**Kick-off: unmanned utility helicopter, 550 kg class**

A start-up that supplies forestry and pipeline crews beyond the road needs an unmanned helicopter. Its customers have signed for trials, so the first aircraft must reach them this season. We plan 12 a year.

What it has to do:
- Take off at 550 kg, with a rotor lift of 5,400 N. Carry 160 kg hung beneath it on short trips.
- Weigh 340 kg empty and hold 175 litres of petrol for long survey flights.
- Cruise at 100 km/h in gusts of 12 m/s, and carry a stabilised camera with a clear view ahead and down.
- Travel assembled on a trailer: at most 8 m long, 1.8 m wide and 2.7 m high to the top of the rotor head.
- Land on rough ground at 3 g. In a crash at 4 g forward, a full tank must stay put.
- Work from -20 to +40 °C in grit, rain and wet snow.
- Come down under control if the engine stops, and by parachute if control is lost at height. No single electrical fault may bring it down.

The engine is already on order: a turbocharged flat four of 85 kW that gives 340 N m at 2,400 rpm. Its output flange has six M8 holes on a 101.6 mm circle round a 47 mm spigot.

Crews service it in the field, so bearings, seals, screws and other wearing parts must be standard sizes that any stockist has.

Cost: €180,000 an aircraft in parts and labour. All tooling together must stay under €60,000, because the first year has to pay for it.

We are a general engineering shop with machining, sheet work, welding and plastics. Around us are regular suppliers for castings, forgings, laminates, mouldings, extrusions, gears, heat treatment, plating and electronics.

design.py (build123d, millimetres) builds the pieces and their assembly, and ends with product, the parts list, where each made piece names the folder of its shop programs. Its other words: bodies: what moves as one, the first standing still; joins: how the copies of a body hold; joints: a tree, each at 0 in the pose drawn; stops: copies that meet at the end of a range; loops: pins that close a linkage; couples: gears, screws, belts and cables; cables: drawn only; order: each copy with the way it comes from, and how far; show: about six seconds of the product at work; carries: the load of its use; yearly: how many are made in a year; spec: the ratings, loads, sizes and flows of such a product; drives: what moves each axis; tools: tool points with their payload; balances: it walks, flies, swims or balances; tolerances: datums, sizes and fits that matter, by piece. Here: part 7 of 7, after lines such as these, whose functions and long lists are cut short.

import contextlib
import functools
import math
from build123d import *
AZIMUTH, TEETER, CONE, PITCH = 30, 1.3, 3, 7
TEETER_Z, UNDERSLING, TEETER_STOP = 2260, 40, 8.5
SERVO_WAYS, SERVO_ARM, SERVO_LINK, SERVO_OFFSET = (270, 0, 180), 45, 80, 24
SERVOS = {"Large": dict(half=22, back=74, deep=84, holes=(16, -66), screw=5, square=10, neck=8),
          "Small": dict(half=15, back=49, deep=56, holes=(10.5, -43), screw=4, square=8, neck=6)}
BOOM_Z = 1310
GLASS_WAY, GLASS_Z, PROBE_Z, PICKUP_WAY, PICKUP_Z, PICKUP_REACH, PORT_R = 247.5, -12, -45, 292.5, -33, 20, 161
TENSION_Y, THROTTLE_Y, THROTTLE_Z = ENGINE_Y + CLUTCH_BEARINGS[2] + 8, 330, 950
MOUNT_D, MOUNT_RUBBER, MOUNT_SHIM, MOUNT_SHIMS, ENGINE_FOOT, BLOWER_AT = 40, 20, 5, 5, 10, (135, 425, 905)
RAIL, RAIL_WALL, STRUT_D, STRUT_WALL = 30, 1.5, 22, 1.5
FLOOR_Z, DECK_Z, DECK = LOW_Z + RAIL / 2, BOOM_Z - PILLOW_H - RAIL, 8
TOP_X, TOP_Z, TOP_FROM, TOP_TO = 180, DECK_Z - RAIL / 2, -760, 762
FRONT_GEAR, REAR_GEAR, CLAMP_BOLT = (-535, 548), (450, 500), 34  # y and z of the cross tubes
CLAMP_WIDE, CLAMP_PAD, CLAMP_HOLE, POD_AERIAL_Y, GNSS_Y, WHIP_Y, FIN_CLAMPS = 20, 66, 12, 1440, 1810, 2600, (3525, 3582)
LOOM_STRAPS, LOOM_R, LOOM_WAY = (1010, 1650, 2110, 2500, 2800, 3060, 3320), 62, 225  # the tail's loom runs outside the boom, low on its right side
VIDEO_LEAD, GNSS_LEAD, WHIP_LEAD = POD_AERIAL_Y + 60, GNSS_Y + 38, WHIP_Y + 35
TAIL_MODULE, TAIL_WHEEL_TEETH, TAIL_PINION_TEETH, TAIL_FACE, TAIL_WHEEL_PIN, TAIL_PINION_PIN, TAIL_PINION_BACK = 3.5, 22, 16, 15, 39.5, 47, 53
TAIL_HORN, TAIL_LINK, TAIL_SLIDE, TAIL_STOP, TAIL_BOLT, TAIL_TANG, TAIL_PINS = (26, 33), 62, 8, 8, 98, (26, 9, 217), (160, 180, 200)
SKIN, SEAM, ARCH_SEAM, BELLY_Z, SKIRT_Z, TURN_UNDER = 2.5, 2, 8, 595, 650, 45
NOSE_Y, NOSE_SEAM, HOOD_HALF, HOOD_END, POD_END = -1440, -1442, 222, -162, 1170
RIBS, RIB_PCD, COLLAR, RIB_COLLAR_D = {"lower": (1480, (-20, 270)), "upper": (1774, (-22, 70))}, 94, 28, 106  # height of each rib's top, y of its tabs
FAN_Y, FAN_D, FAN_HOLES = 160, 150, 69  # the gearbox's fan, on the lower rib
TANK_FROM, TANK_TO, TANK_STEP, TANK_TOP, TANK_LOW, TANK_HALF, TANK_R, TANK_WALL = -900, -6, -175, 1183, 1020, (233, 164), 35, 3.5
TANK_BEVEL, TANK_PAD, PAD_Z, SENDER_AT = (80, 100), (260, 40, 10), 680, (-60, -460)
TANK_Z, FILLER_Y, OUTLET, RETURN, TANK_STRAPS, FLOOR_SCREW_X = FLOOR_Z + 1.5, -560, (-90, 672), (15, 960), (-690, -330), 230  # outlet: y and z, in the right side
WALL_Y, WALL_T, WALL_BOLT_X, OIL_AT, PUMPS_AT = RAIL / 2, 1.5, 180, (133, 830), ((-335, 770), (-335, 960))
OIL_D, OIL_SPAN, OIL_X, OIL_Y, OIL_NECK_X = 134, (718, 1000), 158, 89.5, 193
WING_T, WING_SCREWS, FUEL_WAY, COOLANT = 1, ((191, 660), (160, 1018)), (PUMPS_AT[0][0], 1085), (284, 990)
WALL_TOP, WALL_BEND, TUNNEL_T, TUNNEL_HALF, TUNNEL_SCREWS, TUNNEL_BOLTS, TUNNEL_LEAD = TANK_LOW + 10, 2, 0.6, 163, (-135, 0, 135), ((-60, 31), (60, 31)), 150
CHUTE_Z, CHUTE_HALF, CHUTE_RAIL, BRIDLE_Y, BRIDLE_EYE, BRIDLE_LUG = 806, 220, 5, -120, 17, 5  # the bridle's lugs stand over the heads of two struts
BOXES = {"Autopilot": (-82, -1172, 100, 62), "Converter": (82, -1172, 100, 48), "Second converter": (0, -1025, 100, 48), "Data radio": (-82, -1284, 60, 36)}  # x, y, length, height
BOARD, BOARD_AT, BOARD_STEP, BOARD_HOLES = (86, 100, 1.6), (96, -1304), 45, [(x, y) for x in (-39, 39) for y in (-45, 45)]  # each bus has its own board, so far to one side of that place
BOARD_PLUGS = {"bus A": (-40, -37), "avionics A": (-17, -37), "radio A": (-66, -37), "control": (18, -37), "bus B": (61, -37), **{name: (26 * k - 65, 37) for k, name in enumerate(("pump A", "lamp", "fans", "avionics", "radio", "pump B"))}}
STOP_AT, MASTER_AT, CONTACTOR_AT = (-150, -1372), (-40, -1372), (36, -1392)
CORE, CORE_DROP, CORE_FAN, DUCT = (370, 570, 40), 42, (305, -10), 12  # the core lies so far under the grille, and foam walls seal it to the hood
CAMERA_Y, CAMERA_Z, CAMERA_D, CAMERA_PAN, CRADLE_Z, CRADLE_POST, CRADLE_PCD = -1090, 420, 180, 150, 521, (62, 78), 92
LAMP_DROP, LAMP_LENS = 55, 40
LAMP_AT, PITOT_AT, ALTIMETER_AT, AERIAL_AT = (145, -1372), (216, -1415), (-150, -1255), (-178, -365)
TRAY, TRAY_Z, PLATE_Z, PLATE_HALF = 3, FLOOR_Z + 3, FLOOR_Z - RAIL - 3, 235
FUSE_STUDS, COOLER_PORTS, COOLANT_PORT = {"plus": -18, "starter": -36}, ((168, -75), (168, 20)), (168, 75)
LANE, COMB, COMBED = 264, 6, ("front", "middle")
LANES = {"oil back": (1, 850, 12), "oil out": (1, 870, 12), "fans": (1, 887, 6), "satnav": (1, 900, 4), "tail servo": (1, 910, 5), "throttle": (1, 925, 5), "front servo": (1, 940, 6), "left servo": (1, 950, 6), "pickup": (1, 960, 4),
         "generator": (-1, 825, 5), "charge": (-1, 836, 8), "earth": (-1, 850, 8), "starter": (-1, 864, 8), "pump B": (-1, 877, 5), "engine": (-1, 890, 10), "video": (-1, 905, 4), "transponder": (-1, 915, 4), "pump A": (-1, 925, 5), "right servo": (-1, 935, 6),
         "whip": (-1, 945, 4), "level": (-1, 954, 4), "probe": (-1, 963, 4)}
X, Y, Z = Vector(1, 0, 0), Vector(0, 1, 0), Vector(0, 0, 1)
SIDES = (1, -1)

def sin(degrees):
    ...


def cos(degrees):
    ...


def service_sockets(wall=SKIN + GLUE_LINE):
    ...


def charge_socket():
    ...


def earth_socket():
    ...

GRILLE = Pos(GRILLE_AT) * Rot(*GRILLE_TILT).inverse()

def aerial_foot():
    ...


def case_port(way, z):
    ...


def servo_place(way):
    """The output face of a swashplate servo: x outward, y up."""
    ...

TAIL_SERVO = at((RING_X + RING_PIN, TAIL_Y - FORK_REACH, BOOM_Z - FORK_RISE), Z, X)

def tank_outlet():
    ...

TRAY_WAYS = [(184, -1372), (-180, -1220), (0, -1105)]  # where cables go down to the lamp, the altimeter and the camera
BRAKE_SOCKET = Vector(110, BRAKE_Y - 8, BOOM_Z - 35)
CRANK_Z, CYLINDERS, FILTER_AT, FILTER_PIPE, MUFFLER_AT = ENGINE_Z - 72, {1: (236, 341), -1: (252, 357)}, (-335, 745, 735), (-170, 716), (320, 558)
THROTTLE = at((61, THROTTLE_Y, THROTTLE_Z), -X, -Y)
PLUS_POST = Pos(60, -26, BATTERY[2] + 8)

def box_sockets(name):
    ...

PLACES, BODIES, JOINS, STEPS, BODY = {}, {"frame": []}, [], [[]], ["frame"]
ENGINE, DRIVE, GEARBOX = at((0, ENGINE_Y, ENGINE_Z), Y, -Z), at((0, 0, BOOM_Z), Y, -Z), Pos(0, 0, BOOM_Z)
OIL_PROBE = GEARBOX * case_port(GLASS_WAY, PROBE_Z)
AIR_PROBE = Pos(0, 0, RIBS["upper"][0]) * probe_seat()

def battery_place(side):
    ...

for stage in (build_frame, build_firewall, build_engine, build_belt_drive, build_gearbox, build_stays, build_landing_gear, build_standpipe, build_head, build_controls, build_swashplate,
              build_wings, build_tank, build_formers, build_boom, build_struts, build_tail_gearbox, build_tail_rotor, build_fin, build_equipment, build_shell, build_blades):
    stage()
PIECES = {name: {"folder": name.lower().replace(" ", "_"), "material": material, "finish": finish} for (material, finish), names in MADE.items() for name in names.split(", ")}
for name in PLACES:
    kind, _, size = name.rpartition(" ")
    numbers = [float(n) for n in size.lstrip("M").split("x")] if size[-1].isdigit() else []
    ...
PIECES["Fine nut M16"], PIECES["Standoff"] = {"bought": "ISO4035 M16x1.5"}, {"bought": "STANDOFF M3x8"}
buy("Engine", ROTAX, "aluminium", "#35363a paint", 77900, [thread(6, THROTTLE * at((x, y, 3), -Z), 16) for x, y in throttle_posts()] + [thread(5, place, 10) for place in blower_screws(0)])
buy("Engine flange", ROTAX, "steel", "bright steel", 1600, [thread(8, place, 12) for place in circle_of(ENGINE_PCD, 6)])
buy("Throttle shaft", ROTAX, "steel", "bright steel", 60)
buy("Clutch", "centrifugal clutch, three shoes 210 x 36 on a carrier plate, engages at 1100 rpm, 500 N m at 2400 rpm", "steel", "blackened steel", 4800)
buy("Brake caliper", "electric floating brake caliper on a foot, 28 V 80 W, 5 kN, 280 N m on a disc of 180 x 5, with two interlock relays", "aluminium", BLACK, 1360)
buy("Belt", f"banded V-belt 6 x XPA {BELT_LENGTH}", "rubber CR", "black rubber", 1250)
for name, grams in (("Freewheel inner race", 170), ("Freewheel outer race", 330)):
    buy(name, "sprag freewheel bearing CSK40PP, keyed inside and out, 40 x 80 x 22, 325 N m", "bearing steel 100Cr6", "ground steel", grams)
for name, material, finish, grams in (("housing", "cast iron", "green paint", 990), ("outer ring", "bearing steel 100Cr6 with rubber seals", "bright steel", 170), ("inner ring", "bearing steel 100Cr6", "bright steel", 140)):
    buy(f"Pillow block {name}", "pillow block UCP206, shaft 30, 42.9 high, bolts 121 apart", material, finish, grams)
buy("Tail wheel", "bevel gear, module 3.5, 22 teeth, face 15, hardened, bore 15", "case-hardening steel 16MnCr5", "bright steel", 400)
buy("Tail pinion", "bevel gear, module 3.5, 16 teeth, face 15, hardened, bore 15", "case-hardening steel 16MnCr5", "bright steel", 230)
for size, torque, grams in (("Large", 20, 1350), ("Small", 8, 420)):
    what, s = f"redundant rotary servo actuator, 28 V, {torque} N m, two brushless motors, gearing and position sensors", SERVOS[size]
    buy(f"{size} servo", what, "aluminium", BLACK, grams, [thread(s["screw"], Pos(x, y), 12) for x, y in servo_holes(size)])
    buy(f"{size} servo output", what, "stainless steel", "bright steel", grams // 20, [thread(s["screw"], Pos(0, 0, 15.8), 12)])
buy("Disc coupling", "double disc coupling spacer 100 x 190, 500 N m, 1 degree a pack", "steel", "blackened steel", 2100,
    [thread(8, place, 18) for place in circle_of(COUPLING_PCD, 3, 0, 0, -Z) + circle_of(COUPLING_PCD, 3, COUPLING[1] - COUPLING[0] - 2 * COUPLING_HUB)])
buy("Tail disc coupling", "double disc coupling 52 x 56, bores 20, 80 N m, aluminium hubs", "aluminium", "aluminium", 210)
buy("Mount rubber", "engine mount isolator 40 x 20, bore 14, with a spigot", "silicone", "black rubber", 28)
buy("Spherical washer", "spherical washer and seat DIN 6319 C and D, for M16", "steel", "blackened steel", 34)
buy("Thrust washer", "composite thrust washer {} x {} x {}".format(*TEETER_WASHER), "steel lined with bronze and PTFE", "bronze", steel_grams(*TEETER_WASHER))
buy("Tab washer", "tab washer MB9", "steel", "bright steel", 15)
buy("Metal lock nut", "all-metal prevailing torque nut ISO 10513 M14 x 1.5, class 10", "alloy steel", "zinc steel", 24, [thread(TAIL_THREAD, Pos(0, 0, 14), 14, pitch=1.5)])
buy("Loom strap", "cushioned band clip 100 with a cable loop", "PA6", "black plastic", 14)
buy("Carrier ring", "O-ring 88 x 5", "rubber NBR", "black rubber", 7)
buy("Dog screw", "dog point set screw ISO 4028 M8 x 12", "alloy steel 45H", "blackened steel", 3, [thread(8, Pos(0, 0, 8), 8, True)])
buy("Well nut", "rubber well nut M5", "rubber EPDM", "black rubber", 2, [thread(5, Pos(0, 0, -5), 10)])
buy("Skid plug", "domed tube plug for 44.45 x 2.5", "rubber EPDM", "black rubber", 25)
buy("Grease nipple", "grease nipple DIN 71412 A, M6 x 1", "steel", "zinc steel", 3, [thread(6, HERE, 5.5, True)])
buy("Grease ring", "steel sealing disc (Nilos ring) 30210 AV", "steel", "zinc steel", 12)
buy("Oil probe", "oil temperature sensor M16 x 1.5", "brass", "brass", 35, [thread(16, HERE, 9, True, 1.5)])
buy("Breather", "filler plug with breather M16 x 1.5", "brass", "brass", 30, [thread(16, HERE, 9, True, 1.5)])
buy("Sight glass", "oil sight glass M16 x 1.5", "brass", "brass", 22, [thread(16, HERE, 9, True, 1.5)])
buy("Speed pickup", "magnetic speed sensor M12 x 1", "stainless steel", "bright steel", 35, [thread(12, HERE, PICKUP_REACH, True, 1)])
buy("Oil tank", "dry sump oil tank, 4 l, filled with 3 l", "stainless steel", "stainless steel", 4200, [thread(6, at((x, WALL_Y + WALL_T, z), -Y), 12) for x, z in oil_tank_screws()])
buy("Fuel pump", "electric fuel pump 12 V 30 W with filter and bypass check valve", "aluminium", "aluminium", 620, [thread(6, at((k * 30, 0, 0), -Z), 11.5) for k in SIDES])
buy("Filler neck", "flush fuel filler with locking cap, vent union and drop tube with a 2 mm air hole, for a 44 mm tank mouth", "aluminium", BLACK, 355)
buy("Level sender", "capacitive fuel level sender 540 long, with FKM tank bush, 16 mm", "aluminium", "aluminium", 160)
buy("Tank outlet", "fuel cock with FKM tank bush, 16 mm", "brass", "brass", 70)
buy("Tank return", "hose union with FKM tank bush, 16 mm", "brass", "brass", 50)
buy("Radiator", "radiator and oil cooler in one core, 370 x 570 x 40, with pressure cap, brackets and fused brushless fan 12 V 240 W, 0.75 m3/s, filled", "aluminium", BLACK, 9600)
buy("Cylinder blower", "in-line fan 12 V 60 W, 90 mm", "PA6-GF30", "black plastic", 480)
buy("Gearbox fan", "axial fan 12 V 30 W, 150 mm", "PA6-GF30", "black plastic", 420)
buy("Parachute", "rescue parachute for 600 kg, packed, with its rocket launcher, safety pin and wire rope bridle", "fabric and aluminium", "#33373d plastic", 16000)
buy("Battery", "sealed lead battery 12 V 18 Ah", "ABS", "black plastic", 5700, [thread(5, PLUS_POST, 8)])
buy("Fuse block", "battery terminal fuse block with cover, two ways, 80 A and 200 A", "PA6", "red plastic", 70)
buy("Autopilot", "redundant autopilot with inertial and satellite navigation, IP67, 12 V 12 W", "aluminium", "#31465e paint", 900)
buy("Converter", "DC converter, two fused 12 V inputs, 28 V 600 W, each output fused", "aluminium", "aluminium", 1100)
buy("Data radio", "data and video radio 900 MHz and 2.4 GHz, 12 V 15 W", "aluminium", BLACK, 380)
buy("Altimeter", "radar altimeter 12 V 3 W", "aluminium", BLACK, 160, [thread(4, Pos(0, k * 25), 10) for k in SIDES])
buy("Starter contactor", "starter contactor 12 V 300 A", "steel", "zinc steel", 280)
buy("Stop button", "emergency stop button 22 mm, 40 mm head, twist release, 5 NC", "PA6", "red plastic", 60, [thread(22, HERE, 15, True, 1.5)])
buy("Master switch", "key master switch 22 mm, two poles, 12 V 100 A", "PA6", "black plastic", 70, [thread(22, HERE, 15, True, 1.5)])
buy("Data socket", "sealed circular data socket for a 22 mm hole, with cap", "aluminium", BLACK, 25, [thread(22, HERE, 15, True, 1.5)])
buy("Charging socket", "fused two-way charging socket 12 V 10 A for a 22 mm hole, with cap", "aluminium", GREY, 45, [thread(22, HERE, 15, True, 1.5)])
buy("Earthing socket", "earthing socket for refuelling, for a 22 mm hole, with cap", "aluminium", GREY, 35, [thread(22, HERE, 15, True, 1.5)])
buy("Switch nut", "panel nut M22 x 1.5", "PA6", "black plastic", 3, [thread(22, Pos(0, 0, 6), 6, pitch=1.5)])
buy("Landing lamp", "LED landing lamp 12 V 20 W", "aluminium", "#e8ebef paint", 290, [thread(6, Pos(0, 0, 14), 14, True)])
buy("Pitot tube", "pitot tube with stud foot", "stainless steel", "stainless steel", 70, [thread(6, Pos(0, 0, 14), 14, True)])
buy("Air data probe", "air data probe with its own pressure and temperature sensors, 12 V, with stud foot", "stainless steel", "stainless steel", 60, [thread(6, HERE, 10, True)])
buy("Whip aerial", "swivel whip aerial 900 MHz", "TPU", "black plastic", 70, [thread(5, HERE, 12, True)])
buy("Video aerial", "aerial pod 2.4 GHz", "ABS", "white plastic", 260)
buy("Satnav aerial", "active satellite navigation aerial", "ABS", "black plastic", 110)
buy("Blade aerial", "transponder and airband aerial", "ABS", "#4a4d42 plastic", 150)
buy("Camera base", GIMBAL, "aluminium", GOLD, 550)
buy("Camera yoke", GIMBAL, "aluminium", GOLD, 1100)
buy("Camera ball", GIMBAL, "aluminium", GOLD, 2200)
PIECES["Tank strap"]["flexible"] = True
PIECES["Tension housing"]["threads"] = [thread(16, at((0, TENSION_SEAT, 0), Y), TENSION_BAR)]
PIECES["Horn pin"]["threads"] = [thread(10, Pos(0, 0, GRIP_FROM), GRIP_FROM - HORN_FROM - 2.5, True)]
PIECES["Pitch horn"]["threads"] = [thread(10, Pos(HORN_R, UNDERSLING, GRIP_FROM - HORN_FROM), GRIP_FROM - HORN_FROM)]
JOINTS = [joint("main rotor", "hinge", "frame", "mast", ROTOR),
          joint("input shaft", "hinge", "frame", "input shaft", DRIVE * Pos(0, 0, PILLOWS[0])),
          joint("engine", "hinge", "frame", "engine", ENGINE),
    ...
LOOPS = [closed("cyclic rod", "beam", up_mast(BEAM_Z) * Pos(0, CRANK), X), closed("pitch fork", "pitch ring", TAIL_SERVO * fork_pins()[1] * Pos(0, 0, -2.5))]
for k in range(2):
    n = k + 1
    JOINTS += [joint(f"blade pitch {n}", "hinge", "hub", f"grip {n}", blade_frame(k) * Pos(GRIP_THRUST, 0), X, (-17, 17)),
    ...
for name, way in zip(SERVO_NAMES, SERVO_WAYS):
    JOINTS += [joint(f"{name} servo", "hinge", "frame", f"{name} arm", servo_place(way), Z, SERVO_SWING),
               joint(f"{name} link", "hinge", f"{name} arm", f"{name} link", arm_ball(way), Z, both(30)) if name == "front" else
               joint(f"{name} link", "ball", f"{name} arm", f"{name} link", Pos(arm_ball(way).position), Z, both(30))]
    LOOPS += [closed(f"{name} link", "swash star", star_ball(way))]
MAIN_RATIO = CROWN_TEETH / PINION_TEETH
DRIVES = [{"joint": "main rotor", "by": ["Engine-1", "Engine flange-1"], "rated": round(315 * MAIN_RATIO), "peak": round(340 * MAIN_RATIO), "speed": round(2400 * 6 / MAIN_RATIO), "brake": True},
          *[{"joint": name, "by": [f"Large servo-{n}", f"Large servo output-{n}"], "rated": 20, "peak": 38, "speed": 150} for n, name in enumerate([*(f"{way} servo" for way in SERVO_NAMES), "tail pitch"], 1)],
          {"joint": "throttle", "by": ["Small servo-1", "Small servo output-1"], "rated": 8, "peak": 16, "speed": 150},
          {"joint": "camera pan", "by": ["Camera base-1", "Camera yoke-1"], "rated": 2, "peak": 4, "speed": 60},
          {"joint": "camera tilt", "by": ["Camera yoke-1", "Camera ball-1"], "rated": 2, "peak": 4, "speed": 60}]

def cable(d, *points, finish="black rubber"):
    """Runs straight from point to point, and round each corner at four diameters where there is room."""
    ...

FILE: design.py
def port(name, k=0):
    """Where a lead meets a unit in the nose."""
    if name in BOXES:
        return Vector(*BOXES[name][:2], TRAY_Z) + box_sockets(name)[k]
    if name in BOARD_PLUGS:
        return Vector(*BOARD_AT, FLOOR_Z + 8 + BOARD[2] + 10) + Vector(BOARD_PLUGS[name])
    if name in (*FUSE_STUDS, "minus"):
        return (battery_place(k) * PLUS_POST * (Pos(FUSE_STUDS[name], 0, 18) if name in FUSE_STUDS else Pos(-120, 0))).position
    return {"contactor": Vector(CONTACTOR_AT[0] + 9 * k, CONTACTOR_AT[1], TRAY_Z + 58), "master switch": Vector(MASTER_AT[0] + 5 * k, MASTER_AT[1], FLOOR_Z + 50), "stop button": Vector(STOP_AT[0] + 5 * k, STOP_AT[1], FLOOR_Z + 50)}[name]


def over(point, z):
    return Vector(Vector(point).X, Vector(point).Y, z)


def lead(start, z):
    """From a terminal to the height z, at which the leads run under the parachute. The batteries' leads first pass the nose former's window."""
    start = Vector(start)
    return [start, over(start, z)] if start.Y > NOSE_Y else [start, over(start, 875), *(Vector(start.X, NOSE_Y + y, height) for y, height in ((26, 875), (26, z), (75, z)))]


def jumper(d, a, b, z, finish="black rubber"):
    return cable(d, *lead(a, z), *lead(b, z)[::-1], finish=finish)


def loom(name, start, rise, until, *points, **look):
    """From a unit in the nose up, out to the side of the frame, under the parachute's door, and aft in its lane."""
    (side, z, d), y = LANES[name], min(start.Y, -1150) if start.Y > -1300 else -1280
    return cable(d, *lead(start, rise), (side * 170, y, rise), (side * LANE, y, rise), (side * LANE, -1095, rise), (side * LANE, -1000, z), (side * LANE, until, z), *points, **look)


def second_supply(name, k):
    """From the second converter into a servo's loom."""
    (side, z, d), start = LANES[name], port("Second converter", k)
    return cable(d, *lead(start, z), (side * (LANE - 30), -1000, z), (side * LANE, -975, z), (side * LANE, -950, z))


def radiator_port(x, y, reach):
    return [(GRILLE * Pos(x, y, -CORE_DROP - CORE[2] - 30 - z)).position for z in (0, reach)]


def oil_hose(name, spot, until, *points):
    """From the cooler down, out to its lane, and aft."""
    (_, z, d), (start, bend) = LANES[name], radiator_port(*spot, 60)
    return cable(d, start, bend, (LANE - 30, -1000, z + 30), (LANE, -950, z), (LANE, until, z), *points)


def along_boom(side, dx, dz, until):
    """From a lane through the tail former, and aft in the boom's straps; the left side's leads first cross under the boom."""
    x, strapped = side * 130 + dx, lambda y: (LOOM_R * cos(LOOM_WAY) + dx, y, BOOM_Z + LOOM_R * sin(LOOM_WAY) + dz)
    across = [(60, 885, 1235 + dz), (-20, 915, 1238 + dz)] if side > 0 else []
    return [(side * LANE + dx, 430, 1060), (side * LANE + dx, 520, 1090 + dz), (x, 640, 1170), (x, 660 + dz, 1290 + dz), (x, 840, 1290 + dz), *across, strapped(LOOM_STRAPS[0] - 45), strapped(until)]


def servo_socket(size, place):
    return (place * Pos(0, -SERVOS[size]["back"] / 2, -SERVOS[size]["deep"] - 10)).position


def bridle_leg(side):
    return [(side * x, BRIDLE_Y, BRIDLE_Z) for x in (160, TOP_X + RAIL / 2 + BRIDLE_LUG)]


def gearbox_lead(name, sensor):
    side = LANES[name][0]
    return loom(name, port("Autopilot", 5 + (side > 0)), 792, -215, (side * LANE, -215, 1170), (side * 212, -213, sensor.position.Z), *((sensor * Pos(0, 0, z)).position for z in (70, 22)))


RED_LEAD, PUMP_Y, UNION_Y, BRIDLE_Z = "red rubber", WALL_Y - WING_T - 34, TANK_TO + 44, DECK_Z + BRIDLE_EYE
FRONT_SOCKET, LEFT_SOCKET, RIGHT_SOCKET = (servo_socket("Large", servo_place(way)) for way in SERVO_WAYS)
THROTTLE_SOCKET, TAIL_SOCKET, BLOWER_SOCKET = servo_socket("Small", THROTTLE), servo_socket("Large", TAIL_SERVO), Vector(BLOWER_AT) + Vector(34, -34, 70)
(PUMP_X, LOW_PUMP), (_, HIGH_PUMP) = PUMPS_AT
# Rails
#   Bus A: left battery and the engine's alternator, 12 V, 70 A, of which 47 A are drawn with all fans running. Bus B: right battery and the engine's generator, 12 V, 18 A.
#     Each has an 80 A fuse on its post, and its own 100 A pole of the master switch.
#   Starter: the left battery through a 200 A fuse and the contactor, 150 A; the autopilot works its coil. Both batteries return to the crankcase.
#   28 V twice, one converter on each bus, 21 A at peak and about 5 A in flight. Each servo has one motor on each, with the autopilot's RS-485 lines in the same loom, and every output has its fuse:
#     three swashplate servos and the tail servo (peak 4 A each), throttle servo (2 A); the camera (1.5 A) is on the first converter only.
#     The rotor brake (3 A) has an output on each converter, and cores of its own in the throttle's loom. Two relays in series in its caliper, each held open by one live ignition line, keep it dead in flight.
#   Radiator fan: bus A, 20 A, with its own fuse and thermostat.
#   Each power board has its own return to its own battery; the second board's runs beside its red lead, and is drawn with it.
#   12 V, 18 A behind the fuses of two power boards, one on each bus: pump A (2.5 A), lamp (2 A), cylinder blower and gearbox fan (7.5 A) on bus A; pump B (2.5 A) on bus B;
#     autopilot with altimeter (1.5 A) and radio (1.5 A) each on both buses, through diodes. MOSFETs switch lamp, fans and each pump; a pump stays on if its control line breaks, and either pump alone feeds the engine.
#   Stop button: one contact in each pump's lead, one in each ignition's own enable line in the engine loom, one in the line by which the autopilot fires the parachute.
#   Parachute: the autopilot cuts the ignitions, closes the brake, and fires only once the pickup shows the rotor stopped, about 3 s later, so that no blade can cut the bridle.
#   Rotor speed pickup, gearbox oil probe, air data probe (by the oil probe's plug and loom), fuel level sender, altimeter and aerials go to autopilot and radio.
#   The service panel's sockets reach both, and the camera; the charging socket reaches both batteries, the earthing socket their common return.
# A loom with several cores, or a pair of leads that run together, is drawn as one cable, and plugs and hose clips are left out
CABLES = [
    jumper(8, port("starter", 1), port("contactor", 1), 760, RED_LEAD),
    loom("starter", port("contactor", -1), 770, 110, (-87, 110, CRANK_Z + 108), finish=RED_LEAD),
    loom("charge", port("plus", 1), 790, 118, (-62, 118, CRANK_Z + 50), finish=RED_LEAD),
    loom("generator", port("plus", -1), 784, 102, (-76, 102, CRANK_Z + 25), finish=RED_LEAD),
    cable(8, *lead(port("minus", 1), 0)[:2], *lead(port("minus", -1), 0)[1::-1]),
    loom("earth", port("minus", -1), 780, 85, (-70, 85, CRANK_Z + 39)),
    jumper(6, port("plus", 1), port("master switch", 1), 775, RED_LEAD),
    jumper(6, port("plus", -1), port("master switch", -1), 765, RED_LEAD),
    jumper(6, port("master switch", 1), port("bus A"), 705, RED_LEAD),
    jumper(6, port("master switch", -1), port("bus B"), 715, RED_LEAD),
    jumper(6, port("minus", 1), port("bus A"), 725),
    jumper(7, port("master switch", 1), port("Converter", 0), 745, RED_LEAD),
    jumper(7, port("minus", 1), port("Converter", 0), 755),
    jumper(7, port("master switch", -1), port("Second converter", 0), 765, RED_LEAD),
    jumper(7, port("minus", -1), port("Second converter", 1), 775),
    cable(7, *lead(port("master switch", 1), 785), (-20, -1090, 785), *((GRILLE * Pos(0, CORE_FAN[1], -CORE_DROP - CORE[2] - z)).position for z in (130, 62)), finish=RED_LEAD),
    jumper(4, port("pump A"), port("stop button", 1), 725),
    jumper(4, port("pump B"), port("stop button", -1), 735),
    jumper(4, port("stop button"), port("Autopilot", 0), 730),
    cable(4, *lead(port("stop button"), 750), (STOP_AT[0], -1310, 750), (STOP_AT[0], -1310, CHUTE_Z + CHUTE_RAIL)),
    jumper(4, port("contactor"), port("Autopilot", 0), 738),
    jumper(5, port("control"), port("Autopilot", 1), 752),
    jumper(5, port("avionics"), port("Autopilot", 2), 722),
    jumper(4, port("radio"), port("Data radio", 3), 712),
    jumper(5, port("avionics A"), port("Autopilot", 1), 798),  # with the control lines of bus A's board
    jumper(4, port("radio A"), port("Data radio", 5), 798),
    jumper(5, port("Autopilot", 3), port("Converter", 4), 722),
    jumper(5, port("Autopilot", 7), port("Second converter", 2), 735),
    jumper(5, port("Autopilot", 1), port("Data radio", 7), 722),
    cable(4, *lead(port("lamp"), 690), (*TRAY_WAYS[0], 690), (*TRAY_WAYS[0], 570), (TRAY_WAYS[0][0], -1322, PLATE_Z - LAMP_DROP), (LAMP_AT[0], -1322, PLATE_Z - LAMP_DROP), (LAMP_AT[0], LAMP_AT[1] + 25, PLATE_Z - LAMP_DROP)),
    cable(4, *lead(port("Autopilot", 4), 720), (*TRAY_WAYS[1], 720), (*TRAY_WAYS[1], 540), (*ALTIMETER_AT, 540), (*ALTIMETER_AT, PLATE_Z - 22)),
    jumper(6, port("Converter", 5), (*TRAY_WAYS[2], CRADLE_Z + TRAY + 46), 735),
    cable(3, (*PITOT_AT, PLATE_Z + 14), (*PITOT_AT, 613), (TRAY_WAYS[0][0] + 5, TRAY_WAYS[0][1], 608), (TRAY_WAYS[0][0] + 5, TRAY_WAYS[0][1], 760), *lead(port("Autopilot", 3), 760)[::-1], finish="clear"),
    loom("front servo", port("Converter", 1), 750, FRONT_SOCKET.Y, (LANE, FRONT_SOCKET.Y, FRONT_SOCKET.Z), FRONT_SOCKET),
    loom("left servo", port("Converter", 2), 760, TUNNEL_LEAD, (LANE, TUNNEL_LEAD, LEFT_SOCKET.Z), (LEFT_SOCKET.X, TUNNEL_LEAD, LEFT_SOCKET.Z), LEFT_SOCKET),
    loom("right servo", port("Converter", 3), 790, -142, (-LANE, -142, RIGHT_SOCKET.Z), RIGHT_SOCKET - Y * 24, RIGHT_SOCKET),
    loom("throttle", port("Converter", 6), 740, THROTTLE_Y, THROTTLE_SOCKET),
    cable(5, THROTTLE_SOCKET, THROTTLE_SOCKET + Vector(35, 0, 25), (150, 350, 1060), BRAKE_SOCKET - Z * 90, BRAKE_SOCKET),
    loom("tail servo", port("Converter", 7), 730, 360, *along_boom(1, 2.4, -2.4, LOOM_STRAPS[-1] + 100), (0, 3490, 1200), TAIL_SOCKET - Vector(0, 50, 24), TAIL_SOCKET - Z * 24, TAIL_SOCKET),
    *[second_supply(name, k) for k, name in enumerate(("front servo", "right servo", "left servo", "throttle", "tail servo"), 3)],
    loom("video", port("Data radio", 0), 720, 360, *along_boom(-1, -2.4, -2.4, VIDEO_LEAD - 35), (-25, VIDEO_LEAD, BOOM_Z - CLAMP_PAD)),
    loom("transponder", port("Data radio", 4), 730, 360, *along_boom(-1, -2.4, 2.4, WHIP_LEAD - 15), (-15, WHIP_LEAD + 10, BOOM_Z - CLAMP_PAD)),
    loom("satnav", port("Autopilot", 7), 770, 360, *along_boom(1, 2.4, 2.4, GNSS_LEAD - 8), (-63, GNSS_LEAD, BOOM_Z - 5), (-48, GNSS_LEAD, BOOM_Z + 42), (-18, GNSS_LEAD, BOOM_Z + CLAMP_PAD)),
    loom("whip", port("Data radio", 1), 740, AERIAL_AT[1], (-LANE, AERIAL_AT[1], 1180), (-205, AERIAL_AT[1], 1275), (aerial_foot() * Pos(0, 0, -45)).position, (aerial_foot() * Pos(0, 0, -13.5)).position),
    loom("level", port("Autopilot", 4), 750, SENDER_AT[1], (-LANE, SENDER_AT[1], 1150), (-215, SENDER_AT[1], DECK_Z + 18), (*SENDER_AT, DECK_Z + 18), (*SENDER_AT, TANK_TOP + 22)),
    gearbox_lead("pickup", GEARBOX * case_port(PICKUP_WAY, PICKUP_Z)),
    gearbox_lead("probe", OIL_PROBE),
    loom("engine", port("Autopilot", 5), 760, 100, (-120, 100, 935), (20, 100, 935), (20, 100, CRANK_Z + 77)),
    *[loom(name, port("stop button", k), rise, -125, (PUMP_X, -95, z), (PUMP_X, PUMP_Y - 22, z)) for name, k, rise, z in (("pump A", 1, 710, HIGH_PUMP), ("pump B", -1, 700, LOW_PUMP))],
    loom("fans", port("fans"), 720, 340, BLOWER_SOCKET + Vector(30, -30, 0), BLOWER_SOCKET),
    cable(4, BLOWER_SOCKET, BLOWER_SOCKET + Vector(12, -25, 10), (145, 300, 1100), (145, 215, 1300), (60, 175, 1405), (0, FAN_Y - 25, 1412), (0, FAN_Y - 25, RIBS["lower"][0])),
    *[cable(4, *lead(start, 780), (240, -1150, 780), (285, -1090, 785), (305, -850, 900), *((place * Pos(0, 0, z)).position for z in (-46, -28)))
      for start, place in zip([*(port(name, k) for name, k in (("Autopilot", 2), ("Autopilot", 3), ("Autopilot", 6), ("Converter", 5), ("Data radio", 2), ("Data radio", 6))), port("plus", 1)], [*service_sockets(), charge_socket()])],
    cable(4, *lead(port("minus", 1), 770), (240, -1150, 770), (285, -1090, 770), (295, -860, 725), *((earth_socket() * Pos(0, 0, z)).position for z in (-46, -28))),
    cable(3, (AIR_PROBE * Pos(0, 0, 11)).position - Z * 6, (0, -64, 1700), (0, -86, 1540), (0, -86, 1462), (-85, -15, 1455), (-85, -15, 1412), (-160, -60, 1385), (-185, -140, 1275), (-160, -195, 1272), *((OIL_PROBE * Pos(0, 0, z)).position for z in (70, 22))),
    # The parachute's bridle of steel wire rope, with a leg to the lug on each upper longeron
    cable(8, (CHUTE_HALF, -1150, 850), (245, -1140, 870), (235, -1040, 1040), (250, -880, 1090), (222, -700, 1240), (175, -560, BRIDLE_Z), (160, -390, BRIDLE_Z), *bridle_leg(1), finish="stainless steel"),
    cable(8, (160, -370, BRIDLE_Z), (160, -270, BRIDLE_Z), (-160, -270, BRIDLE_Z), *bridle_leg(-1), finish="stainless steel"),
    # Fuel: from the tank's floor through the cock and both pumps to the engine's regulator, and back to the tank; the vent goes overboard
    cable(10, (-120, OUTLET[0] - 150, TANK_Z + TANK_WALL + 6), (tank_outlet() * Pos(0, 0, -60)).position, (tank_outlet() * Pos(0, 0, -12)).position),
    cable(10, *((tank_outlet() * Pos(0, 0, z)).position for z in (44, 85)), (PUMP_X, -75, 630), (PUMP_X, PUMP_Y, 640), (PUMP_X, PUMP_Y, LOW_PUMP - 64)),
    cable(10, (PUMP_X, PUMP_Y, LOW_PUMP + 64), (PUMP_X, PUMP_Y, HIGH_PUMP - 64)),
    cable(10, (PUMP_X, PUMP_Y, HIGH_PUMP + 64), (PUMP_X, PUMP_Y, FUEL_WAY[1]), (PUMP_X, 70, FUEL_WAY[1]), (-265, 260, 1060), (-100, 260, 1045), (-100, 226, THROTTLE_Z + 37)),
    cable(10, (RETURN[0], 164, RETURN[1]), (RETURN[0], UNION_Y, RETURN[1])),
    cable(8, (-26, FILLER_Y, 1275), (-205, FILLER_Y - 40, 1265), (-290, FILLER_Y - 40, 1120), (-312, FILLER_Y - 40, 980), (-300, FILLER_Y - 40, BELLY_Z - 25)),
    # Oil: from its tank through the cooler to the engine, and from the crankcase back to the tank. Coolant: out and back
    oil_hose("oil out", COOLER_PORTS[0], 70, (243, 100, 900), (250, OIL_Y, 1070), (OIL_NECK_X, OIL_Y, 1070), (OIL_NECK_X, OIL_Y, OIL_SPAN[1] + 20)),

    oil_hose("oil back", COOLER_PORTS[1], 190, (200, 195, 880), (110, 170, 895), (50, 145, 910), (50, 145, CRANK_Z + 95)),
    cable(12, (OIL_X, OIL_Y, OIL_SPAN[0]), (OIL_X, OIL_Y, 645), (0, 100, 640), (0, 100, CRANK_Z - 80)),
    *[cable(22, *radiator_port(k * COOLANT_PORT[0], COOLANT_PORT[1], 30), (k * COOLANT[0], -890, COOLANT[1]), (k * COOLANT[0], y - 70, COOLANT[1]), (k * 245, y, 975), (k * 245, y, CRANK_Z + 55)) for k, (y, _) in CYLINDERS.items()],
]

product = {
    "name": "Unmanned utility helicopter",
    "yearly": 12,
    "pieces": PIECES,
    "bodies": BODIES,
    "joins": JOINS,
    "tolerances": {"together": [["Main spar", "Blade shank"], ["Tail spar", "Tail blade root"]]},  # each tang is bonded into its spar first; the pins' holes are then drilled and reamed through both
    "joints": JOINTS,
    "loops": LOOPS,
    "couples": [{"follows": "input shaft", "drive": "main rotor", "ratio": MAIN_RATIO, "between": ["Pinion shaft-1", "Crown wheel-1"]},
                {"follows": "engine", "drive": "input shaft", "between": ["Clutch pulley-1", "Upper pulley-1"], "belt": "Belt-1"},
                {"follows": "tail rotor", "drive": "input shaft", "ratio": -TAIL_WHEEL_TEETH / TAIL_PINION_TEETH, "between": ["Tail pinion-1", "Tail wheel-1"]}],
    "stops": [*[{"joint": "teeter", "at": k * TEETER_STOP - TEETER, "between": ["Hub-1", "Teeter bumper-1"]} for k in SIDES],
              *[{"joint": "tail teeter", "at": k * TAIL_STOP, "between": ["Tail hub-1", "Tail output shaft-1"]} for k in SIDES]],
    "drives": DRIVES,
    "tools": [{"on": "Cargo clamp-1", "at": [0, 0, FRONT_GEAR[1] - 58], "payload_kg": 160}],
    "balances": True,
    "cables": CABLES,
    "order": [{"put": STEPS[0][0]["put"]}, *STEPS[0][1:]],
    "show": [{"move": {"throttle": 30, "main rotor": 120}, "seconds": 1.5},
             {"move": {"main rotor": 360, "front servo": -9, "left servo": -9, "right servo": -9, "tail pitch": 9, "camera pan": -150, "camera tilt": 40}, "seconds": 1.5, "steady": True},
             {"move": {"main rotor": 720, "front servo": 10, "left servo": -5, "right servo": -5, "tail pitch": -9, "camera tilt": 80}, "seconds": 1.5, "steady": True},
             {"move": {"main rotor": 1080, "front servo": 0, "left servo": 0, "right servo": 0, "tail pitch": 0, "camera pan": 0, "camera tilt": 0, "throttle": 0}, "seconds": 1.5, "steady": True}],
    "carries": [{"on": [f"Cargo clamp-{n}" for n in range(1, 5)], "newtons": 1600}],
    "spec": {"grams": 340000, "volts": 12, "loads": [{"joint": "main rotor", "newton_metres": 1400}, {"on": "Hub-1", "newtons": 5400, "way": [0, 0, 1]}]},
}
